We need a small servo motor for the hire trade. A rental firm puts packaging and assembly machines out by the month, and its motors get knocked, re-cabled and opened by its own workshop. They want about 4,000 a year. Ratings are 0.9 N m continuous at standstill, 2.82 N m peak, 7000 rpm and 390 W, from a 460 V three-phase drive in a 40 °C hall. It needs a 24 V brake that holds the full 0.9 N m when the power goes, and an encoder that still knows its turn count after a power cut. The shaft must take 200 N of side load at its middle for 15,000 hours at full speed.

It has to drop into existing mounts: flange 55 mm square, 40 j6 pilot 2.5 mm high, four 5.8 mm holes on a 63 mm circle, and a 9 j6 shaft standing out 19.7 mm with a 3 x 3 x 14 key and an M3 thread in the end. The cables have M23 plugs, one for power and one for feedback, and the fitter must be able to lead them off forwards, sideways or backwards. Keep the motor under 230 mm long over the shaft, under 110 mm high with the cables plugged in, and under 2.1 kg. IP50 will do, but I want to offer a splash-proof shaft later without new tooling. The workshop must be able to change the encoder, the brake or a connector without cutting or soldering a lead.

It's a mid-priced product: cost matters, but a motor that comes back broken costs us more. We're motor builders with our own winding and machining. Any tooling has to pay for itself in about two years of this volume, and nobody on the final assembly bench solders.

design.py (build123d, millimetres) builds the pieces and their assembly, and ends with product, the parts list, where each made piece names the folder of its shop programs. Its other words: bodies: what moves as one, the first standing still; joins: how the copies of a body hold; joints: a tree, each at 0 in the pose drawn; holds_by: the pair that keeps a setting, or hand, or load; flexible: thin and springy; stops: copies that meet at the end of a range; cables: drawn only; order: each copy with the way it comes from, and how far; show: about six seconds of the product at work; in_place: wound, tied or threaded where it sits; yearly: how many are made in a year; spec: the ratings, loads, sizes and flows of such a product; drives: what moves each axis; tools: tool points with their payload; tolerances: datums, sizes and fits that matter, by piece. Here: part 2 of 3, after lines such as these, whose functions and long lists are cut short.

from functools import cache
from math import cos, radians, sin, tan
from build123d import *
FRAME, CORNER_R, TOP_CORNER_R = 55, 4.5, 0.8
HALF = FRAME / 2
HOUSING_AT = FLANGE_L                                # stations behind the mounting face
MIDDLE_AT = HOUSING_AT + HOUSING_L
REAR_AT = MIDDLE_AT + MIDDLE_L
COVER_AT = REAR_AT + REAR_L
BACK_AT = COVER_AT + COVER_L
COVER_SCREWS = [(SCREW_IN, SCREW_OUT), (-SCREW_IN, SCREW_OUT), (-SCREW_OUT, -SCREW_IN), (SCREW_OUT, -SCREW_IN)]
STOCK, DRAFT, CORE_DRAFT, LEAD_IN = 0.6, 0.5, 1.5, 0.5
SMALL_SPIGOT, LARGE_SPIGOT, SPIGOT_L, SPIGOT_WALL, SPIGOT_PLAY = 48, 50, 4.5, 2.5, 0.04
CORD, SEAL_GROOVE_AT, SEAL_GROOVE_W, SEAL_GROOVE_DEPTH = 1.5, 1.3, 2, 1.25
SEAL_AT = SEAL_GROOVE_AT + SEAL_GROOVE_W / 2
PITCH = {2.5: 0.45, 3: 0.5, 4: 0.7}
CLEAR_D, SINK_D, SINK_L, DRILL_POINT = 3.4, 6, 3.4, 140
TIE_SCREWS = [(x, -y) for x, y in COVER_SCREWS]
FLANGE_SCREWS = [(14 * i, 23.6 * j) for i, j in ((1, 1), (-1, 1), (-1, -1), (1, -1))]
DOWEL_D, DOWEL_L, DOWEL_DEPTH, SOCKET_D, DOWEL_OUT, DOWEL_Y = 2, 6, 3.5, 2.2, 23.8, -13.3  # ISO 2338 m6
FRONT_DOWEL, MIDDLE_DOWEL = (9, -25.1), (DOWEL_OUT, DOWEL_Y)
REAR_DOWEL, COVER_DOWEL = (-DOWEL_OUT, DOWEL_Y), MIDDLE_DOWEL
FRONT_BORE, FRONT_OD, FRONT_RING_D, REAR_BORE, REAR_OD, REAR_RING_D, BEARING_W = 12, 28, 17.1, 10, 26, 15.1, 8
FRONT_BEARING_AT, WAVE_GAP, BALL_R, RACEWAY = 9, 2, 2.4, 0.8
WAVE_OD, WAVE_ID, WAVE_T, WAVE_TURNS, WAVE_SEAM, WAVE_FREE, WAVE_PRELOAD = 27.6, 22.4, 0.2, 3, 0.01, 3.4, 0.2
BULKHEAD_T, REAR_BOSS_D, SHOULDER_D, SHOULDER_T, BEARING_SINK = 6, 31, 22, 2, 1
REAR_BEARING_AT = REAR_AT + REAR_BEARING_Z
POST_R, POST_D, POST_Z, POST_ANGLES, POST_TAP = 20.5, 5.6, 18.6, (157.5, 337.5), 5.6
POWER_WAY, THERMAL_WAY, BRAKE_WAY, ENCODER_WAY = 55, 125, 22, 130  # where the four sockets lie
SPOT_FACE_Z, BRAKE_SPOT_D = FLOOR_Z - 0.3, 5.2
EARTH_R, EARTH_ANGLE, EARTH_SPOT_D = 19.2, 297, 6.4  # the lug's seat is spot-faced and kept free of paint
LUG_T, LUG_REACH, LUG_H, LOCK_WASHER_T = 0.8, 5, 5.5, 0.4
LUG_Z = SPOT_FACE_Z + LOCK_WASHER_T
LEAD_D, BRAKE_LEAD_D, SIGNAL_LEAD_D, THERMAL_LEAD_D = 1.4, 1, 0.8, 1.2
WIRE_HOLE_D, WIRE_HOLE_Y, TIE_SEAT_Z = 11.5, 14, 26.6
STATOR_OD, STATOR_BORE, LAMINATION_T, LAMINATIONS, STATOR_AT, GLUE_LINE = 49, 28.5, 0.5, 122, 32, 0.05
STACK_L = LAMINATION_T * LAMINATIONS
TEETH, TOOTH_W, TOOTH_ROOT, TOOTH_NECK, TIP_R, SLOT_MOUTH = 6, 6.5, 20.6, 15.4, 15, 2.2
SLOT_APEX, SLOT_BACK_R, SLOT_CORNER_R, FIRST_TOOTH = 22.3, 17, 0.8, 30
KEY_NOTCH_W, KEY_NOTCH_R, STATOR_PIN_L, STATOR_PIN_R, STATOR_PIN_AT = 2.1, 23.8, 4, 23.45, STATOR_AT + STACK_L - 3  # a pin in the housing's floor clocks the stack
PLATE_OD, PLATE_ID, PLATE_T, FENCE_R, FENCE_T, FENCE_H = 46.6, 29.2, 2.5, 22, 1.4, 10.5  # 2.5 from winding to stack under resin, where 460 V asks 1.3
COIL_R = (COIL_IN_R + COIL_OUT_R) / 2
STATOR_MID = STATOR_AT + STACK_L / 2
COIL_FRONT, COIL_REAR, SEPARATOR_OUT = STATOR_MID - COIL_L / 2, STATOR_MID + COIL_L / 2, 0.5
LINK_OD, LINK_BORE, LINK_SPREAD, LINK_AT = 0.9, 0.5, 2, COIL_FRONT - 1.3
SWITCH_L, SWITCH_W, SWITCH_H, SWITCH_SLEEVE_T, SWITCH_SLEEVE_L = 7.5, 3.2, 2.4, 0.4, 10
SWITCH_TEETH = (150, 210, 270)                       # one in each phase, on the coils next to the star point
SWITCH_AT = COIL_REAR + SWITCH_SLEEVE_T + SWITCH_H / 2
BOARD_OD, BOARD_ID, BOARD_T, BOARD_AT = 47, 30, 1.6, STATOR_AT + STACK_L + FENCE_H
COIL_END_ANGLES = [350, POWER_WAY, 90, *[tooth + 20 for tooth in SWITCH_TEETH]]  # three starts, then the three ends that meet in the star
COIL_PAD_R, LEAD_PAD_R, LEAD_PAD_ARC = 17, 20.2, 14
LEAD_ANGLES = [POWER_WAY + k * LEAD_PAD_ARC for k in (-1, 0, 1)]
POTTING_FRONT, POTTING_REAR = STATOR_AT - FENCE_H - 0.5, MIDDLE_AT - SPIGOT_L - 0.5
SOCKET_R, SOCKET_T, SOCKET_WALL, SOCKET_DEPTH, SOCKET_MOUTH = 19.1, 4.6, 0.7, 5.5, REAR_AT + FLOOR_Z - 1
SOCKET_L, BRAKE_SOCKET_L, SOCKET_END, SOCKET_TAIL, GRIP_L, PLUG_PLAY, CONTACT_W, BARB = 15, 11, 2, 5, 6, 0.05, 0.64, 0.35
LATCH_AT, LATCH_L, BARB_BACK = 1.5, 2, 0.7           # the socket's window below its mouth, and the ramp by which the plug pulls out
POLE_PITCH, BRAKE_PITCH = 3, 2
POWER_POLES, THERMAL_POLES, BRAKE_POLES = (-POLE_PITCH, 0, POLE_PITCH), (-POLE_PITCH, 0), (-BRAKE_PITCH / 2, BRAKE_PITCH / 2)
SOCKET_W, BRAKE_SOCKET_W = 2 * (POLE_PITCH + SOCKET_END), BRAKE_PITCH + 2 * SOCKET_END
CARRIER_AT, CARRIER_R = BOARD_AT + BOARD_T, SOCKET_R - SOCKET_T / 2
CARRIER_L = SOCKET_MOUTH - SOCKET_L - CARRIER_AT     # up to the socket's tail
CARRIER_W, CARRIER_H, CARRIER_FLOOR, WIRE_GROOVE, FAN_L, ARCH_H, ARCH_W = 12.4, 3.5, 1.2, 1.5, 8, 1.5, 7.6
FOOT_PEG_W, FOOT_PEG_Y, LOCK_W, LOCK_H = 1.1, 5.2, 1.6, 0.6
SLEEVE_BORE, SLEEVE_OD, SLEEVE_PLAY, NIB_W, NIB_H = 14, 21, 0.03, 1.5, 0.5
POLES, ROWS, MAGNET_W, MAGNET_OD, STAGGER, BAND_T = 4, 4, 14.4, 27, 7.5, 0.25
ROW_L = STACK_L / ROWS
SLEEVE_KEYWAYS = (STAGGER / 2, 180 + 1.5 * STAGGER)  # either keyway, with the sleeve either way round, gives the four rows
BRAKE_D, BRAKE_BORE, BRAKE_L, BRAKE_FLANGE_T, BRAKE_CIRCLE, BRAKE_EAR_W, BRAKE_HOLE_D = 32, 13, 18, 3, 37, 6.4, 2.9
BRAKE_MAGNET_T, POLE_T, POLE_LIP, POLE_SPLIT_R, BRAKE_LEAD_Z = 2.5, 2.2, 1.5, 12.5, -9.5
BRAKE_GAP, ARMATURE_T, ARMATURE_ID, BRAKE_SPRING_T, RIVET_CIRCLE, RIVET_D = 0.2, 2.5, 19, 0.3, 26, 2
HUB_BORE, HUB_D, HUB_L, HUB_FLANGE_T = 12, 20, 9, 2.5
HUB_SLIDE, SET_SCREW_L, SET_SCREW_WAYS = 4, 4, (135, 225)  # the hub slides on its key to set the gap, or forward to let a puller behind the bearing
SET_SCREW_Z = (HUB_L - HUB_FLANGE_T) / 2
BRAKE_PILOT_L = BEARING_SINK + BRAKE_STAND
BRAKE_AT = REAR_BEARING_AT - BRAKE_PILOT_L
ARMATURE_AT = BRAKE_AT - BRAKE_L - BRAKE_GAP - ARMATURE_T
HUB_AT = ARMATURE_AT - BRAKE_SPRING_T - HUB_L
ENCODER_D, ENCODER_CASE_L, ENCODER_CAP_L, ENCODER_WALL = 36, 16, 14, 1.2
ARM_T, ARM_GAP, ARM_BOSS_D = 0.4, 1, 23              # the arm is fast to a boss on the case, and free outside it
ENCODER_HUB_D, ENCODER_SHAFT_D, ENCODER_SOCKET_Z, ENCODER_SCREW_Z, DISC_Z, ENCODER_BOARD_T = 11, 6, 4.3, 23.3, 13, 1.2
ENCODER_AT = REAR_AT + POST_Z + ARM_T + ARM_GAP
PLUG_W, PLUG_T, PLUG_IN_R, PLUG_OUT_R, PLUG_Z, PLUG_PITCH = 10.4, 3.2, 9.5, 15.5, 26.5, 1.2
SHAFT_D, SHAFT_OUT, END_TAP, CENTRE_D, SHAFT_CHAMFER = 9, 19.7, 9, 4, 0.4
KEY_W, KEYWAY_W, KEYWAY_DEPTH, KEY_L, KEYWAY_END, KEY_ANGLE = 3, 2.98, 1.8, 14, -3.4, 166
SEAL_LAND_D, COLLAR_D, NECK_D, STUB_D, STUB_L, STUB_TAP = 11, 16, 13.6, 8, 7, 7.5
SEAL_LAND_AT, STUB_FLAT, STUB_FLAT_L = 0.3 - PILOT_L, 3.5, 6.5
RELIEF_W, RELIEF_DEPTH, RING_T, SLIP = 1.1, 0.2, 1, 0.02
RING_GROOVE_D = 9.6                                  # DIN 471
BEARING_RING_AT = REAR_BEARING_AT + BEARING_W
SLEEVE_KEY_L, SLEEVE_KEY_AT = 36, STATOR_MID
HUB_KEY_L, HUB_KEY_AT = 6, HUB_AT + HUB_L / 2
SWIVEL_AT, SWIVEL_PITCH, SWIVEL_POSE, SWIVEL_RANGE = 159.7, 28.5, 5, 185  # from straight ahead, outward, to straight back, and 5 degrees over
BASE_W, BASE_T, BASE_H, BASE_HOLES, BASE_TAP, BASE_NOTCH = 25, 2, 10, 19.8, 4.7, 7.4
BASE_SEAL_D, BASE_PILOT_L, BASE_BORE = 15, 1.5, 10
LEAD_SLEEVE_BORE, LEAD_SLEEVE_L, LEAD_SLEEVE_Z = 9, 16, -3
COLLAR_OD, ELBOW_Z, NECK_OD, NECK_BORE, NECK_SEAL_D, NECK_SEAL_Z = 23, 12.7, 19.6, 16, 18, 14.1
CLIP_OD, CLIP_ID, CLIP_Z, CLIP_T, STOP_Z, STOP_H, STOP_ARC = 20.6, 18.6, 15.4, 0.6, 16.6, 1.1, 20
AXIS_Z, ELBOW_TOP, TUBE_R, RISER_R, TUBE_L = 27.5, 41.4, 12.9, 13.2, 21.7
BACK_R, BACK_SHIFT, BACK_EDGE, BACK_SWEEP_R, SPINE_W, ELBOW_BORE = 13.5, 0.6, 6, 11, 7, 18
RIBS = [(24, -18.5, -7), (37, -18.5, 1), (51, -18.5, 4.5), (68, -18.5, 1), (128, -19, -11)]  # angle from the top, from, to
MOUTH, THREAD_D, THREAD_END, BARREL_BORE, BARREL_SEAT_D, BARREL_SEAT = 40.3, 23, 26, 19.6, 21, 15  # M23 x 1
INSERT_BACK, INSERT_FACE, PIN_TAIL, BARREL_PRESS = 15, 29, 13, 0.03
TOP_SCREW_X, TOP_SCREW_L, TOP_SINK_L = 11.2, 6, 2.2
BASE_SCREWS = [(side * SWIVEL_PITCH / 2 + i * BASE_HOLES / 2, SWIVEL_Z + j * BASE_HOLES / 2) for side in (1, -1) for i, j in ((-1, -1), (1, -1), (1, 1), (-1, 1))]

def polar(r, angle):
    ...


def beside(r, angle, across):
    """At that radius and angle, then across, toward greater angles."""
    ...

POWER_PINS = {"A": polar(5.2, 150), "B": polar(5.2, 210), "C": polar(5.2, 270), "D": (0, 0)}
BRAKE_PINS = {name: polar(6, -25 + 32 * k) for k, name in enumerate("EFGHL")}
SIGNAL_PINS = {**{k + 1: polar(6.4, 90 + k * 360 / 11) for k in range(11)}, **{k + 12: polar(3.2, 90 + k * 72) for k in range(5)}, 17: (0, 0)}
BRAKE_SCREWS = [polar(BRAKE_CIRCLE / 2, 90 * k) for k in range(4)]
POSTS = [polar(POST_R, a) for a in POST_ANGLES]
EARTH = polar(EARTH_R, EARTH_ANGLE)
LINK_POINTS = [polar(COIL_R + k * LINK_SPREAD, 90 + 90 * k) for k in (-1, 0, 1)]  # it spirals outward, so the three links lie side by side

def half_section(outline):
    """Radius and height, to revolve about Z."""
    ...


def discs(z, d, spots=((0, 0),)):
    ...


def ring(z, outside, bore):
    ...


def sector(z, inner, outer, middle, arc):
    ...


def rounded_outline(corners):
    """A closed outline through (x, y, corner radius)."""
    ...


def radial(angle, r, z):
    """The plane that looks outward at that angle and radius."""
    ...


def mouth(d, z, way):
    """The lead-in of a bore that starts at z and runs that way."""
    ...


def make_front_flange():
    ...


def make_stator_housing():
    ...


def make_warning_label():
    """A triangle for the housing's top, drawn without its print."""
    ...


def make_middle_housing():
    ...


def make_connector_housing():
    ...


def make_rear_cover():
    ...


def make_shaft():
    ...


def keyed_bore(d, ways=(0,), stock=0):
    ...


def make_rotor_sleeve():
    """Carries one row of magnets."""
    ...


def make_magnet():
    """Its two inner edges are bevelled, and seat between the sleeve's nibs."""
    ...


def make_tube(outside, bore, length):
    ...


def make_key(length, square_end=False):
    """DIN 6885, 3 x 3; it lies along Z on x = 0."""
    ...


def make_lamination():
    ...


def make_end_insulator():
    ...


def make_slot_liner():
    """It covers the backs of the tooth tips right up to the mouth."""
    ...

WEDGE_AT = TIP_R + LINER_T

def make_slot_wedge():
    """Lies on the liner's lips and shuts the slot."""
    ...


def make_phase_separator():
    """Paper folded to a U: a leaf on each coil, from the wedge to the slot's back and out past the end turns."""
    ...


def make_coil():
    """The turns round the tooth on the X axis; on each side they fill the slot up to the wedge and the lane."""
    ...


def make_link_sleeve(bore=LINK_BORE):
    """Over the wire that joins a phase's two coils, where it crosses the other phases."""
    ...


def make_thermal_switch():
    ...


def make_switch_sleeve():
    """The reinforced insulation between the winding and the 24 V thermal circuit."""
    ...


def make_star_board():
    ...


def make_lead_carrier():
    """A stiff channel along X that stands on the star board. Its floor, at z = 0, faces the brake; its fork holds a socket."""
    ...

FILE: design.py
def make_stator_potting():
    """Drawn in under vacuum round a mandrel: it beds the end turns, switches, board and carriers, and seals the slots."""
    # the resin between the turns, in the slots' chinks and round the vestiges on the insulators' gate flats is not drawn
    bore, seat = STATOR_BORE / 2, STATOR_AT + STACK_L
    front = [(bore, POTTING_FRONT), (SMALL_SPIGOT / 2, POTTING_FRONT), (SMALL_SPIGOT / 2, STATOR_AT), (PLATE_OD / 2, STATOR_AT), (PLATE_OD / 2, STATOR_AT - PLATE_T), (bore, STATOR_AT - PLATE_T)]
    rear = [
        (bore, seat + PLATE_T), (PLATE_OD / 2, seat + PLATE_T), (PLATE_OD / 2, seat), (STATOR_OD / 2, seat), (STATOR_OD / 2, seat + 1), (LARGE_SPIGOT / 2, seat + 2),
        (LARGE_SPIGOT / 2, POTTING_REAR), *mouth(STATOR_BORE, POTTING_REAR, -1),
    ]
    with BuildPart() as potting:
        revolve(half_section(front), Axis.Z)
        revolve(half_section(rear), Axis.Z)
        with BuildSketch(Plane.XY.offset(STATOR_MID)):
            with PolarLocations(WEDGE_AT, TEETH):
                Rectangle(WEDGE_AT - PLATE_ID / 2 + 0.2, SLOT_MOUTH, align=(Align.MAX, Align.CENTER))
        extrude(amount=STACK_L / 2 + PLATE_T, both=True)
        for piece, places in (
            (make_end_insulator(), INSULATOR_PLACES), (make_coil(), COIL_PLACES), (make_slot_wedge(), SLOT_PLACES), (make_phase_separator(), SLOT_PLACES),
            (make_link_sleeve(0), LINK_PLACES), (make_switch_sleeve(), SWITCH_PLACES), (make_thermal_switch(), SWITCH_PLACES),
            (make_tube(BOARD_OD, BOARD_ID, BOARD_T), [Pos(0, 0, BOARD_AT)]), (make_lead_carrier(), CARRIER_PLACES),
        ):
            with Locations(*places):
                add(piece, mode=Mode.SUBTRACT)
        for place in LINK_PLACES:                    # where each link's wire drops to its coils
            extrude(place * discs(-LINK_OD, LINK_OD + 0.3, LINK_POINTS[::2]), COIL_FRONT - LINK_AT + LINK_OD, mode=Mode.SUBTRACT)
    return potting.part


# ---- Inner plugs and sockets. The mouth is z = 0, X points outward and the poles lie along Y
def plug_section(width, key, play=0):
    """The plug's nose, with a groove that keys it."""
    with BuildSketch() as sketch:
        Rectangle(SOCKET_T - 2 * SOCKET_WALL - 2 * play, width - 2 * SOCKET_WALL - 2 * play)
        with Locations((SOCKET_WALL - SOCKET_T / 2, key)):
            Rectangle(1.2 + 2 * play, 0.8 + 2 * play, mode=Mode.SUBTRACT)
    return sketch.sketch


def contacts(z, poles):
    with BuildSketch(Plane.XY.offset(z)) as sketch:
        with Locations(*[(0, y) for y in poles]):
            Rectangle(CONTACT_W, CONTACT_W)
    return sketch.sketch


def make_socket(width, length, poles, key, forked=True):
    """A shroud round its pins, with a window for the plug's latch; a forked one has a tail that drops into a carrier."""
    with BuildPart() as socket:
        with BuildSketch():
            RectangleRounded(SOCKET_T, width, 0.8)
        extrude(amount=-length)
        chamfer(socket.faces().sort_by(Axis.Z)[-1].edges(), 0.3)
        extrude(plug_section(width, key), -SOCKET_DEPTH, mode=Mode.SUBTRACT)
        extrude(contacts(-SOCKET_DEPTH, poles), SOCKET_DEPTH - 1)
        with Locations((SOCKET_T / 2, 0, -LATCH_AT)):
            Box(2 * SOCKET_WALL, 2, LATCH_L, align=(Align.CENTER, Align.CENTER, Align.MAX), mode=Mode.SUBTRACT)
        if forked:
            with Locations((-SOCKET_T / 2, 0, -length)):
                Box(2 * CARRIER_FLOOR, width, 2 * SOCKET_TAIL, mode=Mode.SUBTRACT)
            with Locations(*[(0, side * width / 2, SOCKET_TAIL / 2 - length) for side in (1, -1)]):
                Box(SOCKET_T, 2 * LOCK_H, LOCK_W + 2 * PLUG_PLAY, mode=Mode.SUBTRACT)
    return socket.part


def make_plug(width, poles, key):
    """It passes through the deck's wire hole. Its latch lies out of reach in the bulkhead, so the barb is a detent: 17 degrees on, 30 degrees off."""
    flank = SOCKET_T / 2 - SOCKET_WALL - PLUG_PLAY
    with BuildPart() as plug:
        with BuildSketch():
            RectangleRounded(SOCKET_T - 0.2, width, 0.8)
        extrude(amount=GRIP_L)
        extrude(plug_section(width, key, PLUG_PLAY), 0.2 - SOCKET_DEPTH)
        extrude(contacts(0, poles), -SOCKET_DEPTH, mode=Mode.SUBTRACT)
        with BuildSketch(Plane.XZ):
            Polygon((flank, -LATCH_AT - LATCH_L), (flank + PLUG_PLAY + BARB, -LATCH_AT - BARB_BACK), (flank, -LATCH_AT), align=None)
        extrude(amount=0.9, both=True)
    return plug.part


# ---- Permanent-magnet brake. The field's seat is z = 0 and its poles look toward -Z
def make_brake_inner_pole():
    bore, back = BRAKE_BORE / 2, -BRAKE_FLANGE_T
    outline = [
        (bore, 0), (SHOULDER_D / 2, 0), (SHOULDER_D / 2, BRAKE_PILOT_L), (REAR_OD / 2 - 0.3, BRAKE_PILOT_L), (REAR_OD / 2 - SLIP, BRAKE_PILOT_L - 0.3), (REAR_OD / 2 - SLIP, 0), (BRAKE_D / 2, 0),
        (BRAKE_D / 2, back), (bore + POLE_T, back), (bore + POLE_T, POLE_LIP - BRAKE_L), (POLE_SPLIT_R - 0.5, POLE_LIP - BRAKE_L), (POLE_SPLIT_R - 0.5, -BRAKE_L), (bore, -BRAKE_L),
    ]
    with BuildPart() as pole:
        with BuildSketch():
            for angle in (0, 90):
                SlotOverall(BRAKE_CIRCLE + BRAKE_EAR_W, BRAKE_EAR_W, rotation=angle)
            Rectangle(CARRIER_R, BRAKE_SOCKET_W - 2, rotation=BRAKE_WAY, align=(Align.MIN, Align.CENTER))
            Circle(BRAKE_D / 2 - 1, mode=Mode.SUBTRACT)
        extrude(amount=back)
        revolve(half_section(outline), Axis.Z)
        extrude(discs(0, 2.5, BRAKE_SCREWS), back, mode=Mode.SUBTRACT)
        extrude(discs(0, REAR_RING_D + 2), -0.3, mode=Mode.SUBTRACT)
    return pole.part


BRAKE_YOKE_Z = -BRAKE_FLANGE_T - BRAKE_MAGNET_T
BRAKE_COIL_L = BRAKE_L + BRAKE_YOKE_Z - POLE_T - POLE_LIP


def make_brake_outer_pole():
    r, neck = BRAKE_D / 2, BRAKE_BORE / 2 + POLE_T + 1
    outline = [
        (neck, BRAKE_YOKE_Z), (r, BRAKE_YOKE_Z), (r, -BRAKE_L), (POLE_SPLIT_R + 0.5, -BRAKE_L), (POLE_SPLIT_R + 0.5, POLE_LIP - BRAKE_L),
        (r - POLE_T, POLE_LIP - BRAKE_L), (r - POLE_T, BRAKE_YOKE_Z - POLE_T), (neck, BRAKE_YOKE_Z - POLE_T),
    ]
    with BuildPart() as pole:
        revolve(half_section(outline), Axis.Z)
        with BuildSketch(radial(BRAKE_WAY, r, BRAKE_LEAD_Z)):
            SlotCenterToCenter(BRAKE_PITCH, BRAKE_LEAD_D + 0.6)
        extrude(amount=-POLE_T - 0.2, mode=Mode.SUBTRACT)
    return pole.part


def rivets(first):
    return [polar(RIVET_CIRCLE / 2, first + 120 * k) for k in range(3)]


def make_brake_hub():
    with BuildPart() as hub:
        extrude(discs(0, HUB_D), HUB_L)
        extrude(discs(HUB_L, BRAKE_D - 1), -HUB_FLANGE_T)
        extrude(keyed_bore(HUB_BORE), HUB_L, mode=Mode.SUBTRACT)
        revolve(half_section([(0, 0), *mouth(HUB_BORE, 0, 1), (0, LEAD_IN)]), Axis.Z, mode=Mode.SUBTRACT)
        extrude(discs(HUB_L, RIVET_D, rivets(0)), BRAKE_SPRING_T)
        with Locations(*[radial(way, HUB_D / 2, SET_SCREW_Z) for way in SET_SCREW_WAYS]):
            Hole(1.5, HUB_D / 4)
    return hub.part


def make_brake_spring():
    with BuildPart() as spring:
        extrude(ring(0, BRAKE_D - 1, 2 * RIVET_CIRCLE - BRAKE_D + 1), BRAKE_SPRING_T)
        extrude(discs(0, RIVET_D, rivets(0) + rivets(60)), BRAKE_SPRING_T, mode=Mode.SUBTRACT)
    return spring.part


def make_brake_armature():
    with BuildPart() as armature:
        extrude(ring(0, BRAKE_D, ARMATURE_ID), ARMATURE_T)
        extrude(discs(0, RIVET_D, rivets(60)), -BRAKE_SPRING_T)
    return armature.part


# ---- Multi-turn encoder. Its front face is z = 0, and its socket looks along X
def make_encoder_case():
    r, bore, boss = ENCODER_D / 2, ENCODER_SHAFT_D / 2 + 0.02, DISC_Z - 1.5
    outline = [
        (ENCODER_HUB_D / 2 + 1, -ARM_GAP), (ARM_BOSS_D / 2, -ARM_GAP), (ARM_BOSS_D / 2, 0), (r, 0), (r, ENCODER_CASE_L), (r - 2 * ENCODER_WALL, ENCODER_CASE_L), (r - 2 * ENCODER_WALL, 3), (ENCODER_HUB_D / 2 + 3, 3),
        (ENCODER_HUB_D / 2 + 3, boss), (bore, boss), (bore, ENCODER_SOCKET_Z + 1.55), (ENCODER_HUB_D / 2 + 1, ENCODER_SOCKET_Z + 1.55),
    ]
    with BuildPart() as case:
        revolve(half_section(outline), Axis.Z)
    return case.part


def make_encoder_shaft():
    hub, r, start = ENCODER_HUB_D / 2, ENCODER_SHAFT_D / 2, ENCODER_SOCKET_Z - STUB_L + 0.8
    outline = [
        *mouth(STUB_D, start, 1)[::-1], (hub, start), (hub, ENCODER_SOCKET_Z + 1.5), (r, ENCODER_SOCKET_Z + 1.5), (r, DISC_Z - 1.45), (hub, DISC_Z - 1.45), (hub, DISC_Z), (r, DISC_Z),
        (r, ENCODER_SCREW_Z), (1.6, ENCODER_SCREW_Z), (1.6, ENCODER_SOCKET_Z), (STUB_D / 2, ENCODER_SOCKET_Z),
    ]
    with BuildPart() as shaft:
        revolve(half_section(outline), Axis.Z)
        with Locations((STUB_FLAT + SLIP, 0, ENCODER_SOCKET_Z)):
            Box(1, STUB_D / 2, STUB_FLAT_L - 2, align=(Align.MIN, Align.CENTER, Align.MAX))
    return shaft.part


def make_encoder_board():
    """With the optical reader underneath, the processor and the turn counter's three sensors on top."""
    with BuildPart() as board:
        extrude(ring(0, ENCODER_D - 2 * ENCODER_WALL, ENCODER_SHAFT_D + 2), ENCODER_BOARD_T)
        with Locations((0, 10, 0)):
            Box(6, 5, 1.6, align=(Align.CENTER, Align.CENTER, Align.MAX))
        with Locations((10, 0, ENCODER_BOARD_T)):
            Box(7, 7, 1, align=(Align.CENTER, Align.CENTER, Align.MIN))
        with Locations((0, 0, ENCODER_BOARD_T)):
            with PolarLocations(10, 3, start_angle=110, angular_range=210):
                Box(3, 3, 1, align=(Align.CENTER, Align.CENTER, Align.MIN))
    return board.part


def make_encoder_cap():
    with BuildPart() as cap:
        extrude(discs(0, ENCODER_D), ENCODER_CAP_L)
        chamfer(cap.edges().sort_by(Axis.Z)[-1], 0.8)
        extrude(discs(0, ENCODER_D - 2 * ENCODER_WALL), ENCODER_CAP_L - ENCODER_WALL, mode=Mode.SUBTRACT)
        with Locations((PLUG_IN_R - 1, 0, ENCODER_CAP_L - 1)):
            Box(7.3, PLUG_W + 2.4, PLUG_T + 4, align=(Align.MIN, Align.CENTER, Align.MAX))
        with Locations((PLUG_OUT_R - 1.5, 0, ENCODER_CAP_L)):
            Box(6, PLUG_W + 2.4, PLUG_T + 3.5, align=(Align.MIN, Align.CENTER, Align.MAX), mode=Mode.SUBTRACT)
        with Locations((0, 0, PLUG_Z - ENCODER_CASE_L)):
            add(make_encoder_plug(0.05), mode=Mode.SUBTRACT)
        extrude(discs(0, ENCODER_SHAFT_D + 2), ENCODER_CAP_L, mode=Mode.SUBTRACT)
    return cap.part


def make_encoder_plug(play=0):
    """Eight poles, with a rib that keys it."""
    with BuildPart() as plug:
        with BuildSketch(Plane.YZ.offset(PLUG_IN_R)):
            Rectangle(PLUG_W + 2 * play, PLUG_T + 2 * play)
            with Locations((2, PLUG_T / 2)):
                Rectangle(1.5 + 2 * play, 1 + 2 * play)
        extrude(amount=PLUG_OUT_R - PLUG_IN_R)
    return plug.part


def make_torque_arm():
    """A sheet spring: stiff in turning; its four free quarter rings give about 20 N a mm along the shaft."""
    with BuildPart() as arm:
        with BuildSketch():
            Circle(ENCODER_D / 2)
            SlotOverall(2 * POST_R + 4.6, 4.6)
            Circle(ENCODER_HUB_D / 2 + 3, mode=Mode.SUBTRACT)
            with GridLocations(2 * POST_R, 0, 2, 1):
                Circle(1.35, mode=Mode.SUBTRACT)
        extrude(amount=ARM_T)
        for middle in (0, 180):
            extrude(sector(0, 13, 15, middle, 130), ARM_T, dir=(0, 0, 1), mode=Mode.SUBTRACT)
    return arm.part


def make_earth_lug():
    """A ring terminal with its crimp barrel bent upright."""
    with BuildPart() as lug:
        with BuildSketch():
            Circle(2.9)
            with Locations((LUG_REACH / 2, 0)):
                SlotCenterToCenter(LUG_REACH, 2.8)
            Circle(1.6, mode=Mode.SUBTRACT)
        extrude(amount=LUG_T)
        extrude(discs(0, 2.8, [(LUG_REACH, 0)]), LUG_H)
        extrude(discs(LUG_H, 1.5, [(LUG_REACH, 0)]), -3, mode=Mode.SUBTRACT)
    return lug.part


# ---- Connectors
def along_barrel(x):
    return Plane.YZ.offset(x).shift_origin((x, 0, AXIS_Z))


def barrel_section(outline):
    """Distance ahead of the swivel and radius, to revolve about the barrel's axis."""
    with BuildSketch(Plane.XZ) as sketch:
        Polygon(*[(-ahead, AXIS_Z + r) for ahead, r in outline], align=None)
    return sketch.sketch


BARREL_AXIS = Axis((0, 0, AXIS_Z), (1, 0, 0))


def make_connector_base():
    neck, floor = NECK_OD / 2, NECK_SEAL_D / 2
    outline = [
        (0, BASE_H), (COLLAR_OD / 2, BASE_H), (COLLAR_OD / 2, ELBOW_Z - 0.03), (neck, ELBOW_Z - 0.03), (neck, NECK_SEAL_Z - 0.7), (floor, NECK_SEAL_Z - 0.7), (floor, NECK_SEAL_Z + 0.7),
        (neck, NECK_SEAL_Z + 0.7), (neck, CLIP_Z), (CLIP_ID / 2, CLIP_Z), (CLIP_ID / 2, CLIP_Z + CLIP_T), (neck, CLIP_Z + CLIP_T), (neck, STOP_Z), (0, STOP_Z),
    ]
    pilot = WIRE_HOLE_D / 2 - 0.05
    with BuildPart() as base:
        with BuildSketch():
            RectangleRounded(BASE_W, BASE_W, 2.4)
        extrude(amount=BASE_H)
        chamfer(base.faces().sort_by(Axis.Z)[-1].edges(), 0.7)
        revolve(half_section([(BASE_W / 2, BASE_H), (BASE_W, BASE_H), (BASE_W, BASE_H - BASE_W / 2)]), Axis.Z, mode=Mode.SUBTRACT)
        with BuildSketch(Plane.XY.offset(BASE_T)):
            with GridLocations(2 * BASE_NOTCH + 10, 2 * BASE_NOTCH + 10, 2, 2):
                RectangleRounded(10, 10, 2.5)
        extrude(amount=BASE_H, mode=Mode.SUBTRACT)
        revolve(half_section(outline), Axis.Z)
        revolve(half_section([(0, 0), (pilot, 0), (pilot, 0.3 - BASE_PILOT_L), (pilot - 0.3, -BASE_PILOT_L), (0, -BASE_PILOT_L)]), Axis.Z)
        revolve(half_section([(0, -BASE_PILOT_L), (BASE_BORE / 2, -BASE_PILOT_L), (BASE_BORE / 2, 3), (NECK_BORE / 2, 6), (NECK_BORE / 2, STOP_Z), (0, STOP_Z)]), Axis.Z, mode=Mode.SUBTRACT)
        extrude(ring(0, BASE_SEAL_D + 4, BASE_SEAL_D), SEAL_GROOVE_DEPTH, mode=Mode.SUBTRACT)
        extrude(sector(STOP_Z, NECK_BORE / 2, neck, SWIVEL_RANGE / 2 + 180, 360 - SWIVEL_RANGE - STOP_ARC), STOP_H, dir=(0, 0, 1))
        with GridLocations(BASE_HOLES, BASE_HOLES, 2, 2):
            Cylinder(1.35, 2 * BASE_T, mode=Mode.SUBTRACT)
    return base.part


def make_elbow():
    mitre = Plane(origin=(0, 0, AXIS_Z), z_dir=(1, 0, -1))
    with BuildPart() as riser:
        extrude(discs(ELBOW_Z, 2 * RISER_R), ELBOW_TOP - ELBOW_Z)
        chamfer(riser.edges().sort_by(Axis.Z)[0], 0.5)
        split(bisect_by=mitre)
    with BuildPart() as back:
        extrude(discs(ELBOW_Z, 2 * BACK_R, [(BACK_SHIFT, 0)]), ELBOW_TOP - ELBOW_Z)
        rear, foot = BACK_SHIFT + BACK_R + 1, ELBOW_Z - 0.6
        edge = [(BACK_EDGE, AXIS_Z + 5, 0), (BACK_EDGE, foot + rear - BACK_EDGE, BACK_SWEEP_R), (rear, foot, 0), (rear, AXIS_Z + 5 + 0.75 * (rear - BACK_EDGE), 0)]
        extrude(Plane.XZ * rounded_outline(edge), BACK_R + 1, both=True, mode=Mode.INTERSECT)
    with BuildPart() as crown:
        with BuildSketch(along_barrel(-TUBE_L)):
            Circle(TUBE_R)
        extrude(amount=TUBE_L + 2 * RISER_R)
        chamfer(crown.edges().sort_by(Axis.X)[0], 0.5)
        split(bisect_by=mitre.offset(0.6), keep=Keep.BOTTOM)
        with BuildSketch(Plane.XZ):
            Polygon((0.3 - TUBE_L, AXIS_Z + 8), (20, AXIS_Z + 8), (20, ELBOW_TOP), (TOP_SCREW_X - 3, ELBOW_TOP), (0.3 - TUBE_L, AXIS_Z + TUBE_R + 0.1), align=None)
        extrude(amount=SPINE_W / 2, both=True)
        with BuildSketch():
            with Locations((BACK_SHIFT, 0)):
                Circle(BACK_R - 0.05)
            Rectangle(2 * TUBE_L, 4 * RISER_R, align=(Align.MAX, Align.CENTER))
        extrude(amount=2 * ELBOW_TOP, mode=Mode.INTERSECT)
    with BuildPart() as elbow:
        for lump in (riser, back, crown):
            add(lump.part)
        for angle, start, end in RIBS:
            with BuildSketch(along_barrel(start)):
                with Locations(polar(TUBE_R - 0.25, 90 - angle), polar(TUBE_R - 0.25, 90 + angle)):
                    Circle(0.6)
            extrude(amount=end - start)
        for side in (1, -1):                         # spanner flats
            with BuildSketch(Plane.XZ.offset(side * (TUBE_R - 0.55))):
                with Locations((-9.5, AXIS_Z)):
                    RectangleRounded(7.5, 10, 2)
            extrude(amount=side * 0.8, mode=Mode.SUBTRACT)
        with BuildSketch(Plane.XY.offset(AXIS_Z + TUBE_R - 0.15)):  # the arrow that lines up the plug
            with Locations((3.5 - TUBE_L, 0)):
                RegularPolygon(2, 3, rotation=180)
        extrude(amount=1, mode=Mode.SUBTRACT)
        r, groove = NECK_OD / 2 + 0.03, CLIP_OD / 2 + 0.1
        socket = [(0, ELBOW_Z), *mouth(2 * r, ELBOW_Z, 1), (r, CLIP_Z - 0.03), (groove, CLIP_Z - 0.03), (groove, STOP_Z), (r, STOP_Z), (r, STOP_Z + STOP_H + 0.2)]
        revolve(half_section([*socket, (ELBOW_BORE / 2 - 0.5, STOP_Z + STOP_H + 0.2), (ELBOW_BORE / 2 - 0.5, AXIS_Z + 4), (0, AXIS_Z + 4)]), Axis.Z, mode=Mode.SUBTRACT)
        seat = (BARREL_SEAT_D - BARREL_PRESS) / 2
        bore = [(TUBE_L, 0), (TUBE_L, seat), (BARREL_SEAT, seat), (BARREL_SEAT, ELBOW_BORE / 2), (-1, ELBOW_BORE / 2), (-1, 0)]
        revolve(barrel_section(bore), BARREL_AXIS, mode=Mode.SUBTRACT)
        extrude(sector(STOP_Z + 0.1, ELBOW_BORE / 2, r + 0.5, 0, STOP_ARC), STOP_H + 0.3, dir=(0, 0, 1))
        with Locations((TOP_SCREW_X, 0, ELBOW_TOP)):
            CounterBoreHole(1, 2, TOP_SINK_L, TOP_SINK_L + TOP_SCREW_L)
    return elbow.part


def make_barrel(plain):
    """Threaded M23 x 1 behind a plain nose, with the lands and the groove of the quick lock."""
    r, root = THREAD_D / 2, THREAD_D / 2 - 0.55
    crests = []
    for k in range(int(MOUTH - plain - THREAD_END), 0, -1):
        crests += [(THREAD_END + k, root), (THREAD_END + k - 0.4, r), (THREAD_END + k - 0.6, r)]
    outline = [
        (MOUTH, BARREL_BORE / 2 + 0.4), (MOUTH, root - 0.3), (MOUTH - 0.3, root), *crests, (THREAD_END, root), (THREAD_END - 0.3, r - 0.1), (THREAD_END - 1.5, r - 0.1), (THREAD_END - 1.5, root - 0.3),
        (THREAD_END - 2.5, root - 0.3), (THREAD_END - 2.5, r), (TUBE_L, r), (TUBE_L, BARREL_SEAT_D / 2), (BARREL_SEAT, BARREL_SEAT_D / 2), (BARREL_SEAT, BARREL_BORE / 2), (MOUTH - 0.4, BARREL_BORE / 2),
    ]
    with BuildPart() as barrel:
        revolve(barrel_section(outline), BARREL_AXIS)
        with BuildSketch(along_barrel(-MOUTH)):
            for angle in (40, 140, 185, 355, 270):
                add(sector(0, root + 0.1, r + 1, angle, 17))
        extrude(amount=MOUTH - THREAD_END + 0.1, mode=Mode.SUBTRACT)
    return barrel.part


def make_swivel_clip():
    """A split ring in the neck; the elbow snaps over it."""
    with BuildPart() as clip:
        extrude(sector(0, CLIP_ID / 2, CLIP_OD / 2, 0, 330), CLIP_T, dir=(0, 0, 1))
    return clip.part


def make_insert(pins, shroud):
    """The pins' carrier, with a keyed shroud of that length."""
    with BuildPart() as insert:
        with BuildSketch(along_barrel(-INSERT_BACK)):
            Circle((BARREL_BORE + BARREL_PRESS) / 2)
        extrude(amount=INSERT_BACK - INSERT_FACE - shroud)
        with BuildSketch(along_barrel(-INSERT_FACE)):
            Circle(BARREL_BORE / 2 - 1)
            with Locations((0, BARREL_BORE / 2 - 1)):
                Rectangle(2, 2, mode=Mode.SUBTRACT)
        extrude(amount=-shroud, mode=Mode.SUBTRACT)
        with BuildSketch(along_barrel(-INSERT_BACK)):
            for d, spots in pins:
                with Locations(*spots):
                    Circle(d / 2)
        extrude(amount=INSERT_BACK - INSERT_FACE, mode=Mode.SUBTRACT)
    return insert.part


def make_pin(d, length):
    """A crimp contact, from its tail at z = 0 to its round tip; a barb holds it in the insert."""
    with BuildPart() as pin:
        extrude(discs(0, d), length)
        fillet(pin.edges().sort_by(Axis.Z)[-1], 0.4 * d)
        extrude(discs(0, d + 0.6), INSERT_BACK - PIN_TAIL)
        extrude(discs(INSERT_FACE - PIN_TAIL, d + 0.6), 1, taper=15)
    return pin.part


# ---- Standard parts
def make_cap_screw(d, length):
    """ISO 4762."""
    head, key = {2: (3.8, 1.5), 2.5: (4.5, 2), 3: (5.5, 2.5)}[d]
    with BuildPart() as screw:
        revolve(half_section([(0, -length), (0.38 * d, -length), (d / 2, 0.12 * d - length), (d / 2, 0), (head / 2, 0), (head / 2, 0.9 * d), (head / 2 - 0.1 * d, d), (0, d)]), Axis.Z)
        with BuildSketch(Plane.XY.offset(d)):
            RegularPolygon(key / 2, 6, major_radius=False)
        extrude(amount=-0.55 * d, mode=Mode.SUBTRACT)
    return screw.part


def make_pan_screw(length):
    """ISO 7045, M3."""
    with BuildPart() as screw:
        revolve(half_section([(0, -length), (1.15, -length), (1.5, 0.36 - length), (1.5, 0), (2.8, 0), (2.8, 2.4), (0, 2.4)]), Axis.Z)
        fillet(screw.edges().sort_by(Axis.Z)[-1], 1.3)
        with BuildSketch(Plane.XY.offset(2.4)):
            Rectangle(3, 0.7)
            Rectangle(0.7, 3)
        extrude(amount=-1.4, mode=Mode.SUBTRACT)
    return screw.part


def make_set_screw():
    """ISO 4026, M3."""
    with BuildPart() as screw:
        extrude(discs(0, 3), -SET_SCREW_L)
        chamfer(screw.edges().sort_by(Axis.Z)[0], 0.35)
        with BuildSketch():
            RegularPolygon(0.75, 6, major_radius=False)
        extrude(amount=-1.56, mode=Mode.SUBTRACT)
    return screw.part


def make_dowel(length=DOWEL_L):
    with BuildPart() as dowel:
        extrude(discs(0, DOWEL_D), length)
        chamfer(dowel.edges().filter_by(GeomType.CIRCLE), 0.2)
    return dowel.part


def make_inner_ring(outside, bore):
    with BuildPart() as race:
        extrude(ring(0, outside, bore), BEARING_W)
        with Locations((0, 0, BEARING_W / 2)):
            Torus(outside / 2 + BALL_R - RACEWAY, BALL_R + 0.01, mode=Mode.SUBTRACT)
    return race.part


def make_outer_ring(outside, bore):
    """With its shields and the band of balls that runs in the inner ring."""
    with BuildPart() as race:
        extrude(ring(0, outside, bore + 0.4), BEARING_W)
        chamfer(race.edges().filter_by(GeomType.CIRCLE).group_by(SortBy.RADIUS)[-1], 0.3)
        with Locations((0, 0, BEARING_W / 2)):
            Torus(bore / 2 + BALL_R - RACEWAY, BALL_R)
    return race.part


def make_o_ring(bore, cord):
    with BuildPart() as seal:
        Torus((bore + cord) / 2, cord / 2)
    return seal.part


def make_retaining_ring():
    """DIN 471."""
    r = RING_GROOVE_D / 2
    with BuildPart() as clip:
        with BuildSketch():
            with Locations((-0.3, 0)):
                Circle(r + 1.5)
            with Locations(polar(r + 1.5, 17), polar(r + 1.5, -17)):
                Circle(1.7)
                Circle(0.7, mode=Mode.SUBTRACT)
            Circle(r, mode=Mode.SUBTRACT)
            Rectangle(2 * REAR_BORE, 1, align=(Align.MIN, Align.CENTER), mode=Mode.SUBTRACT)
        extrude(amount=RING_T)
    return clip.part


def make_wave_washer():
    """One thin strip, coiled in nested turns of three waves that share the bearing's preload."""
    # drawn as fitted, a little into the bearing
    lead = WAVE_T + WAVE_SEAM
    rise = (WAVE_GAP + WAVE_PRELOAD - WAVE_T - WAVE_TURNS * lead) / 2
    heights = {a: rise * (1 - cos(radians(3 * a))) + lead * a / 360 for a in range(0, 360 * WAVE_TURNS + 1, 10)}
    rims = [Edge.make_spline([Vector(*polar(d / 2, a), z) for a, z in heights.items()]) for d in (WAVE_ID, WAVE_OD)]
    with BuildPart() as washer:
        add(Solid.extrude(Face.make_surface_from_curves(*rims), (0, 0, WAVE_T)))
    return washer.part


# ---- Places
def station(x, turn=0):
    """On the motor's axis, x behind the mounting face, turned about it."""
    return Location(Plane.YZ.shift_origin((0, 0, HALF)).offset(x)) * Rot(0, 0, turn)


def rotor(x, turn=0):
    return station(x, KEY_ANGLE + turn)


def deck_place(side, turn=SWIVEL_POSE):
    """On a connector's swivel: side +1 is power, -1 feedback."""
    return Location((SWIVEL_AT, side * SWIVEL_PITCH / 2, FRAME), (0, 0, turn))


def pin_place(side, spot):
    return deck_place(side) * Pos(-PIN_TAIL, spot[0], AXIS_Z + spot[1]) * Rot(0, -90, 0)


def socket_place(way):
    return station(SOCKET_MOUTH, way) * Pos(SOCKET_R, 0)

def row_turn(row):
    return STAGGER * (row - (ROWS - 1) / 2)


def sleeve_place(row):
    """The outer rows take the second keyway, and the two rear rows are turned end for end."""
    keyway = Rot(0, 0, -SLEEVE_KEYWAYS[row in (0, ROWS - 1)])
    return rotor(STATOR_AT + row * ROW_L) * (keyway if row_turn(row) < 0 else Pos(0, 0, ROW_L) * Rot(180, 0, 0) * keyway)


FLIP = Rot(0, 180, 0)
BACK, FORE, UP, DOWN = [1, 0, 0], [-1, 0, 0], [0, 0, 1], [0, 0, -1]
INSULATOR_PLACES = [Pos(0, 0, STATOR_AT) * FLIP, Pos(0, 0, STATOR_AT + STACK_L)]  # the stator's pieces, measured from the mounting face
SLOT_PLACES = [Pos(0, 0, STATOR_MID) * Rot(0, 0, 60 * k) for k in range(TEETH)]
COIL_PLACES = [place * Rot(0, 0, FIRST_TOOTH) for place in SLOT_PLACES]
LINK_PLACES = [Pos(0, 0, LINK_AT) * Rot(0, 0, FIRST_TOOTH + 60 * k) for k in (-1, 0, 1)]
SWITCH_PLACES = [Rot(0, 0, tooth) * Pos(COIL_R, 0, SWITCH_AT) for tooth in SWITCH_TEETH]
CARRIER_PLACES = [Location(radial(way, CARRIER_R, CARRIER_AT)) * Rot(0, 0, 90) for way in (POWER_WAY, THERMAL_WAY)]


# ---- Wiring
def point(x, spot, way):
    return ["frame", [x, spot[0], HALF + spot[1]], way]


def outward(angle):
    return [0, *polar(1, angle)]


def round_at(x, r, angle, way=1):
    return point(x, polar(r, angle), outward(angle + 90 * way))


def from_pin(side, ahead, across, pin):
    """Back from the pin's tail, then down through the swivel and the deck; the free loop in the elbow takes the twist, and gives the slack to unplug."""
    x, spot = SWIVEL_AT - ahead, side * SWIVEL_PITCH / 2 + across
    elbow = "power elbow" if side > 0 else "feedback elbow"
    tail = list(pin_place(side, pin).position)
    return [[elbow, tail, [*polar(1, SWIVEL_POSE), 0]], [elbow, [x, spot, FRAME + CLIP_Z], DOWN], point(x, (spot, HALF + 7), DOWN), point(x, (spot, HALF - 2), DOWN)]


def into_plug(way, pole):
    return point(SOCKET_MOUTH + GRIP_L, beside(SOCKET_R, way, pole), FORE)


def down_carrier(way, pole):
    """From the socket's tail along its groove."""
    return [point(CARRIER_AT + x, beside(SOCKET_R, way, pole), FORE) for x in (CARRIER_L, FAN_L)]


def wire(d, finish, through):
    return {"d": d, "finish": finish, "through": through}


def coil_wires():
    """Each phase is wound in one run over two opposite teeth: start, sleeved link over the front end turns, end."""
    ends = [[point(COIL_REAR - 1, polar(COIL_PAD_R, a), BACK), point(CARRIER_AT, polar(COIL_PAD_R, a), BACK)] for a in COIL_END_ANGLES]
    links = []
    for place in LINK_PLACES:
        arc = Edge.make_three_point_arc(*LINK_POINTS).moved(station(0) * place)
        sleeved = [["frame", list(arc @ (k / 6)), list(arc % (k / 6))] for k in range(7)]
        first, last = (["frame", list(arc @ end + way * 0.4 * (arc % end) + Vector(COIL_FRONT - LINK_AT, 0, 0)), BACK if way > 0 else FORE] for end, way in ((0, -1), (1, 1)))
        links.append([first, *sleeved, last])
    return [wire(0.35, "copper", way) for way in ends + links]


def phase_wires():
    """From each pin to the power plug, and from its socket to the star board."""
    wires = []
    for pole, pad, across, pin, colour in zip(POWER_POLES, LEAD_ANGLES, (0.4, -1.1, -2.6), "ABC", ("brown", "black", "blue")):
        wires.append(wire(LEAD_D, f"{colour} plastic", [*from_pin(1, -2.7, across, POWER_PINS[pin]), into_plug(POWER_WAY, pole)]))
        wires.append(wire(LEAD_D, f"{colour} plastic", [*down_carrier(POWER_WAY, pole), point(CARRIER_AT, polar(LEAD_PAD_R, pad), FORE)]))
    return wires


def brake_wires():
    """From each pin to the brake's plug, and from its socket to the coil."""
    wires = []
    for pole, hole, pin, colour in zip(BRAKE_POLES, ((-1.5, 3.6), (-0.8, 2.7)), "FG", ("red", "white")):
        wires.append(wire(BRAKE_LEAD_D, f"{colour} plastic", [
            *from_pin(1, *hole, BRAKE_PINS[pin]), round_at(SWIVEL_AT - hole[0], 20.4 - pole / 2, 41, -1), into_plug(BRAKE_WAY, pole),
        ]))
        wires.append(wire(BRAKE_LEAD_D, f"{colour} plastic", [
            point(SOCKET_MOUTH - BRAKE_SOCKET_L, beside(SOCKET_R, BRAKE_WAY, pole), FORE),
            *[point(BRAKE_AT + BRAKE_LEAD_Z, beside(r, BRAKE_WAY, pole), outward(BRAKE_WAY + 180)) for r in (BRAKE_D / 2 - 0.5, BRAKE_D / 2 - POLE_T)],
        ]))
    return wires


def earth_wire():
    """Round the encoder, behind its arm, to the lug."""
    return wire(LEAD_D, "green plastic", [
        *from_pin(1, -3.1, 1.9, POWER_PINS["D"]), *[round_at(SWIVEL_AT + 3.5, 20.6, angle, -1) for angle in (30, 5, 340)],
        point(REAR_AT + LUG_Z + LUG_H, beside(EARTH_R, EARTH_ANGLE, LUG_REACH), FORE),
    ])


def thermal_wires():
    """From two pins to the thermal plug; from its socket through the three switches in series, and on round the winding back to the socket."""
    def at_switch(tooth, end, way=1):
        return point(SWITCH_AT, beside(COIL_R, tooth, end * SWITCH_L / 2), outward(tooth + 90 * way))

    def through_board(pole):
        return [*down_carrier(THERMAL_WAY, pole), point(CARRIER_AT + ARCH_H, beside(SOCKET_R, THERMAL_WAY, pole), FORE)]

    feed, back = THERMAL_POLES
    pigtails = [[*from_pin(-1, 0.3, across, SIGNAL_PINS[pin]), into_plug(THERMAL_WAY, pole)] for pin, pole, across in ((13, feed, 2), (14, back, 0.5))]
    chain = [
        [*through_board(feed), at_switch(SWITCH_TEETH[0], -1)],
        *[[at_switch(a, 1), round_at(SWITCH_AT, SOCKET_R + 0.3, (a + b) / 2), at_switch(b, -1)] for a, b in zip(SWITCH_TEETH, SWITCH_TEETH[1:])],
        [*through_board(back), round_at(SWITCH_AT, SOCKET_R + 1, 108, -1), *[round_at(SWITCH_AT, SOCKET_R - 0.3, angle, -1) for angle in range(72, -70, -33)], at_switch(SWITCH_TEETH[-1], 1, -1)],
    ]
    return [wire(SIGNAL_LEAD_D, "yellow plastic", way) for way in pigtails] + [wire(THERMAL_LEAD_D, "yellow plastic", way) for way in chain]


def encoder_wires():
    wires = []
    for k, (pin, colour) in enumerate(zip((11, 12, 1, 2, 3, 4, 5, 6), ("red", "blue", "white", "brown", "pink", "black", "grey", "orange"))):
        loop, entry = (beside(r, ENCODER_WAY, (3.5 - k) * PLUG_PITCH) for r in (19.8, PLUG_OUT_R))
        wires.append(wire(SIGNAL_LEAD_D, f"{colour} plastic", [
            *from_pin(-1, -0.5, 0.95 * (k - 3.5), SIGNAL_PINS[pin]), point(SWIVEL_AT + 6, loop, BACK),
            point(ENCODER_AT + PLUG_Z - 4.3, loop, BACK), point(ENCODER_AT + PLUG_Z, entry, outward(ENCODER_WAY + 180)),
        ]))
    return wires


def copies(name, count):
    return [f"{name}-{k + 1}" for k in range(count)]


def put(names, way, travel):
    return {"put": names if isinstance(names, list) else [names], "from": way, "travel": travel}


if __name__ == "__main__":
    lamination, insulator, liner, coil, magnet, dowel = make_lamination(), make_end_insulator(), make_slot_liner(), make_coil(), make_magnet(), make_dowel()
    base, elbow, top_screw, swivel_clip = make_connector_base(), make_elbow(), make_cap_screw(2, TOP_SCREW_L), make_swivel_clip()
    small_seal, large_seal = (make_o_ring(d - 2 * SEAL_GROOVE_DEPTH, CORD) for d in (SMALL_SPIGOT, LARGE_SPIGOT))
    base_seal, swivel_seal = make_o_ring(BASE_SEAL_D, CORD), make_o_ring(NECK_SEAL_D, 1)
    flange_screw, tie_screw, cover_screw = make_cap_screw(3, 12), make_cap_screw(3, 60), make_pan_screw(25)
    base_screw, brake_screw, arm_screw = make_cap_screw(2.5, 6), make_cap_screw(2.5, 10), make_cap_screw(2.5, 5)
    wedge, separator, link_sleeve, switch, switch_sleeve = make_slot_wedge(), make_phase_separator(), make_link_sleeve(), make_thermal_switch(), make_switch_sleeve()
    carrier, sleeve, set_screw, lead_sleeve = make_lead_carrier(), make_rotor_sleeve(), make_set_screw(), make_tube(BASE_BORE - GLUE_LINE, LEAD_SLEEVE_BORE, LEAD_SLEEVE_L)
    power_pin, brake_pin, signal_pin = make_pin(2, 26.5), make_pin(1, 25), make_pin(1, 22)
    assembly = Compound(children=[
        station(HOUSING_AT) * make_stator_housing(),  # Stator housing-1
        station(0) * make_front_flange(),  # Front flange-1
        station(MIDDLE_AT) * make_middle_housing(),  # Middle housing-1
        station(REAR_AT) * make_connector_housing(),  # Connector housing-1
        station(COVER_AT) * make_rear_cover(),  # Rear cover-1
        Pos(STATOR_MID, 0, FRAME) * make_warning_label(),  # Warning label-1
        *[station(x) * small_seal for x in (HOUSING_AT + SEAL_AT, COVER_AT - SEAL_AT)],  # End O-ring
        *[station(x) * large_seal for x in (MIDDLE_AT - SEAL_AT, REAR_AT + SEAL_AT)],  # Middle O-ring
        *[station(x - DOWEL_L / 2) * Pos(*spot) * dowel for x, spot in ((HOUSING_AT, FRONT_DOWEL), (MIDDLE_AT, MIDDLE_DOWEL), (REAR_AT, REAR_DOWEL), (COVER_AT, COVER_DOWEL))],  # Dowel
        *[station(SINK_L) * Pos(*spot) * FLIP * flange_screw for spot in FLANGE_SCREWS],  # Flange screw
        *[station(REAR_AT + TIE_SEAT_Z) * Pos(*spot) * tie_screw for spot in TIE_SCREWS],  # Tie screw
        *[station(BACK_AT) * Pos(*spot) * cover_screw for spot in COVER_SCREWS],  # Cover screw
        *[station(STATOR_AT + k * LAMINATION_T) * lamination for k in range(LAMINATIONS)],  # Lamination
        station(STATOR_PIN_AT) * Pos(0, -STATOR_PIN_R) * Rot(90, 0, 0) * make_dowel(STATOR_PIN_L),  # Stator pin-1
        *[station(0) * place * insulator for place in INSULATOR_PLACES],  # End insulator
        *[station(0) * place * liner for place in SLOT_PLACES],  # Slot liner
        *[station(0) * place * coil for place in COIL_PLACES],  # Coil
        *[station(0) * place * wedge for place in SLOT_PLACES],  # Slot wedge
        *[station(0) * place * separator for place in SLOT_PLACES],  # Phase separator
        *[station(0) * place * link_sleeve for place in LINK_PLACES],  # Link sleeve
        *[station(0) * place * switch for place in SWITCH_PLACES],  # Thermal switch
        *[station(0) * place * switch_sleeve for place in SWITCH_PLACES],  # Switch sleeve
        station(BOARD_AT) * make_star_board(),  # Star board-1
        *[station(0) * place * carrier for place in CARRIER_PLACES],  # Lead carrier
        station(0) * make_stator_potting(),  # Stator potting-1
        socket_place(POWER_WAY) * make_socket(SOCKET_W, SOCKET_L, POWER_POLES, POLE_PITCH / 2),  # Phase socket-1
        socket_place(POWER_WAY) * make_plug(SOCKET_W, POWER_POLES, POLE_PITCH / 2),  # Phase plug-1
        socket_place(THERMAL_WAY) * make_socket(SOCKET_W, SOCKET_L, THERMAL_POLES, -POLE_PITCH / 2),  # Thermal socket-1
        socket_place(THERMAL_WAY) * make_plug(SOCKET_W, THERMAL_POLES, -POLE_PITCH / 2),  # Thermal plug-1
        socket_place(BRAKE_WAY) * make_socket(BRAKE_SOCKET_W, BRAKE_SOCKET_L, BRAKE_POLES, 0, forked=False),  # Brake socket-1
        socket_place(BRAKE_WAY) * make_plug(BRAKE_SOCKET_W, BRAKE_POLES, 0),  # Brake plug-1
        rotor(0) * make_shaft(),  # Shaft-1
        rotor(KEYWAY_END - KEY_L / 2) * Pos(SHAFT_D / 2 - KEYWAY_DEPTH, 0) * make_key(KEY_L, square_end=True),  # Output key-1
        rotor(SLEEVE_KEY_AT) * Pos(SLEEVE_BORE / 2 - KEYWAY_DEPTH, 0) * make_key(SLEEVE_KEY_L),  # Sleeve key-1
        rotor(HUB_KEY_AT) * Pos(HUB_BORE / 2 - KEYWAY_DEPTH, 0) * make_key(HUB_KEY_L),  # Hub key-1
        *[sleeve_place(row) * sleeve for row in range(ROWS)],  # Rotor sleeve
        *[rotor(STATOR_AT + row * ROW_L + GLUE_LINE / 2, 90 * pole + row_turn(row)) * magnet for row in range(ROWS) for pole in range(POLES)],  # Magnet
        rotor(STATOR_AT) * make_tube(MAGNET_OD + 2 * BAND_T, MAGNET_OD, STACK_L),  # Rotor band-1
        station(FRONT_BEARING_AT - WAVE_GAP) * make_wave_washer(),  # Wave washer-1
        rotor(FRONT_BEARING_AT) * make_inner_ring(FRONT_RING_D, FRONT_BORE),  # Front bearing inner ring-1
        station(FRONT_BEARING_AT) * make_outer_ring(FRONT_OD, FRONT_RING_D),  # Front bearing outer ring-1
        rotor(REAR_BEARING_AT) * make_inner_ring(REAR_RING_D, REAR_BORE),  # Rear bearing inner ring-1
        station(REAR_BEARING_AT) * make_outer_ring(REAR_OD, REAR_RING_D),  # Rear bearing outer ring-1
        rotor(BEARING_RING_AT, 180) * make_retaining_ring(),  # Bearing retaining ring-1
        rotor(HUB_AT) * make_brake_hub(),  # Brake hub-1
        rotor(HUB_AT + HUB_L) * make_brake_spring(),  # Brake spring-1
        rotor(ARMATURE_AT) * make_brake_armature(),  # Brake armature-1
        *[rotor(HUB_AT) * Location(radial(way, (HUB_BORE - SLIP) / 2 + SET_SCREW_L, SET_SCREW_Z)) * set_screw for way in SET_SCREW_WAYS],  # Hub set screw
        station(BRAKE_AT) * make_brake_inner_pole(),  # Brake inner pole-1
        station(BRAKE_AT) * make_brake_outer_pole(),  # Brake outer pole-1
        station(BRAKE_AT + BRAKE_YOKE_Z) * make_tube(BRAKE_D, BRAKE_BORE + 2 * POLE_T + 2, BRAKE_MAGNET_T),  # Brake magnet-1
        station(BRAKE_AT - BRAKE_L + POLE_LIP) * make_tube(BRAKE_D - 2 * POLE_T, BRAKE_BORE + 2 * POLE_T, BRAKE_COIL_L),  # Brake coil-1
        *[station(REAR_AT + SPOT_FACE_Z) * Pos(*spot) * brake_screw for spot in BRAKE_SCREWS],  # Brake screw
        station(ENCODER_AT) * make_encoder_case(),  # Encoder case-1
        rotor(ENCODER_AT) * make_encoder_shaft(),  # Encoder shaft-1
        rotor(ENCODER_AT + DISC_Z) * make_tube(26, ENCODER_SHAFT_D, 0.8),  # Code disc-1
        station(ENCODER_AT + ENCODER_CASE_L, ENCODER_WAY) * make_encoder_board(),  # Encoder board-1
        station(ENCODER_AT + ENCODER_CASE_L, ENCODER_WAY) * make_encoder_cap(),  # Encoder cap-1
        station(REAR_AT + POST_Z, POST_ANGLES[0]) * make_torque_arm(),  # Torque arm-1
        station(ENCODER_AT + PLUG_Z, ENCODER_WAY) * make_encoder_plug(),  # Encoder plug-1
        rotor(ENCODER_AT + ENCODER_SCREW_Z) * make_cap_screw(3, 25),  # Encoder screw-1
        *[station(REAR_AT + POST_Z + ARM_T) * Pos(*spot) * arm_screw for spot in POSTS],  # Arm screw
        station(REAR_AT + SPOT_FACE_Z) * Pos(*EARTH) * make_tube(6, 3.2, LOCK_WASHER_T),  # Earth washer-1
        station(REAR_AT + LUG_Z) * Pos(*EARTH) * Rot(0, 0, EARTH_ANGLE + 90) * make_earth_lug(),  # Earth lug-1
        station(REAR_AT + LUG_Z + LUG_T) * Pos(*EARTH) * make_pan_screw(6),  # Earth screw-1
        deck_place(1, 180) * base,  # Power base-1
        deck_place(1) * elbow,  # Power elbow-1
        deck_place(1) * make_barrel(6),  # Power barrel-1
        deck_place(1) * make_insert([(2, POWER_PINS.values()), (1, BRAKE_PINS.values())], MOUTH - INSERT_FACE),  # Power insert-1
        *[pin_place(1, spot) * power_pin for spot in POWER_PINS.values()],  # Power pin
        *[pin_place(1, spot) * brake_pin for spot in BRAKE_PINS.values()],  # Brake pin
        deck_place(-1, 0) * base,  # Feedback base-1
        deck_place(-1) * elbow,  # Feedback elbow-1
        deck_place(-1) * make_barrel(2),  # Feedback barrel-1
        deck_place(-1) * make_insert([(1, SIGNAL_PINS.values())], 4),  # Feedback insert-1
        *[pin_place(-1, spot) * signal_pin for spot in SIGNAL_PINS.values()],  # Feedback pin
        deck_place(1) * Pos(TOP_SCREW_X, 0, ELBOW_TOP - TOP_SINK_L) * top_screw,  # Power elbow screw-1
        deck_place(-1) * Pos(TOP_SCREW_X, 0, ELBOW_TOP - TOP_SINK_L) * top_screw,  # Feedback elbow screw-1
        *[deck_place(side) * Pos(0, 0, SEAL_GROOVE_DEPTH / 2) * base_seal for side in (1, -1)],  # Base O-ring
        *[deck_place(side) * Pos(0, 0, LEAD_SLEEVE_Z) * lead_sleeve for side in (1, -1)],  # Lead sleeve
        deck_place(1) * Pos(0, 0, CLIP_Z) * swivel_clip,  # Power swivel clip-1
        deck_place(-1) * Pos(0, 0, CLIP_Z) * swivel_clip,  # Feedback swivel clip-1
        deck_place(1) * Pos(0, 0, NECK_SEAL_Z) * swivel_seal,  # Power swivel seal-1
        deck_place(-1) * Pos(0, 0, NECK_SEAL_Z) * swivel_seal,  # Feedback swivel seal-1
        *[Pos(REAR_AT + z, y, FRAME + BASE_T) * base_screw for y, z in BASE_SCREWS],  # Base screw
    ])

POWER_PLUG = "M23 rotatable right-angle power receptacle, 9 pins, 630 V 30 A, friction swivel"
SIGNAL_PLUG = "M23 rotatable right-angle signal receptacle, 17 pins, 125 V 7 A, friction swivel"
BRAKE_FIELD = "permanent-magnet holding brake 24 V 12 W, 0.9 N m: field with its keyed socket"
BRAKE_ROTOR = "permanent-magnet holding brake, 0.9 N m: armature on its spring and hub"
ENCODER = "multi-turn sine/cosine encoder, 128 periods, 4096 turns, 9 V 60 mA, 110 C, with its own bearings"
BLACK = "#17171b paint"
POWER_SWIVEL = ["Power elbow-1", "Power barrel-1", "Power insert-1", "Power elbow screw-1", *copies("Power pin", 4), *copies("Brake pin", 5)]
SIGNAL_SWIVEL = ["Feedback elbow-1", "Feedback barrel-1", "Feedback insert-1", "Feedback elbow screw-1", *copies("Feedback pin", 17)]
ARMATURE = ["Brake hub-1", "Brake spring-1", "Brake armature-1"]
FIELD = ["Brake inner pole-1", "Brake outer pole-1", "Brake magnet-1", "Brake coil-1", "Brake socket-1"]
STACK, COILS, LINERS, MAGNETS = copies("Lamination", LAMINATIONS), copies("Coil", TEETH), copies("Slot liner", TEETH), copies("Magnet", ROWS * POLES)
WEDGES, SEPARATORS, SLEEVES, CARRIERS = copies("Slot wedge", TEETH), copies("Phase separator", TEETH), copies("Rotor sleeve", ROWS), copies("Lead carrier", 2)
LINKS, SWITCHES, SWITCH_SLEEVES = (copies(name, 3) for name in ("Link sleeve", "Thermal switch", "Switch sleeve"))
KEY_WAY = outward(KEY_ANGLE)
SWIVEL_RANGES = {"Power": [0, SWIVEL_RANGE], "Feedback": [-SWIVEL_POSE, SWIVEL_RANGE - SWIVEL_POSE]}
LOCKED_SCREWS = [                                    # screw, count, and what it is threadlocked in
    ("Flange screw", 4, "Stator housing-1"), ("Tie screw", 4, "Stator housing-1"), ("Encoder screw", 1, "Shaft-1"),
    ("Brake screw", 4, "Brake inner pole-1"), ("Hub set screw", 2, "Brake hub-1"),
    *[(screw, count, "Connector housing-1") for screw, count in (("Arm screw", 2), ("Base screw", 8), ("Cover screw", 4))],
]
TOP_TAP = [{"male": False, "d": 2, "pitch": 0.4, "from": [TOP_SCREW_X, 0, ELBOW_TOP - TOP_SINK_L], "to": [TOP_SCREW_X, 0, ELBOW_TOP - TOP_SINK_L - TOP_SCREW_L]}]
EAR_TAPS = [{"male": False, "d": 2.5, "pitch": PITCH[2.5], "from": [*spot, 0], "to": [*spot, -BRAKE_FLANGE_T]} for spot in BRAKE_SCREWS]
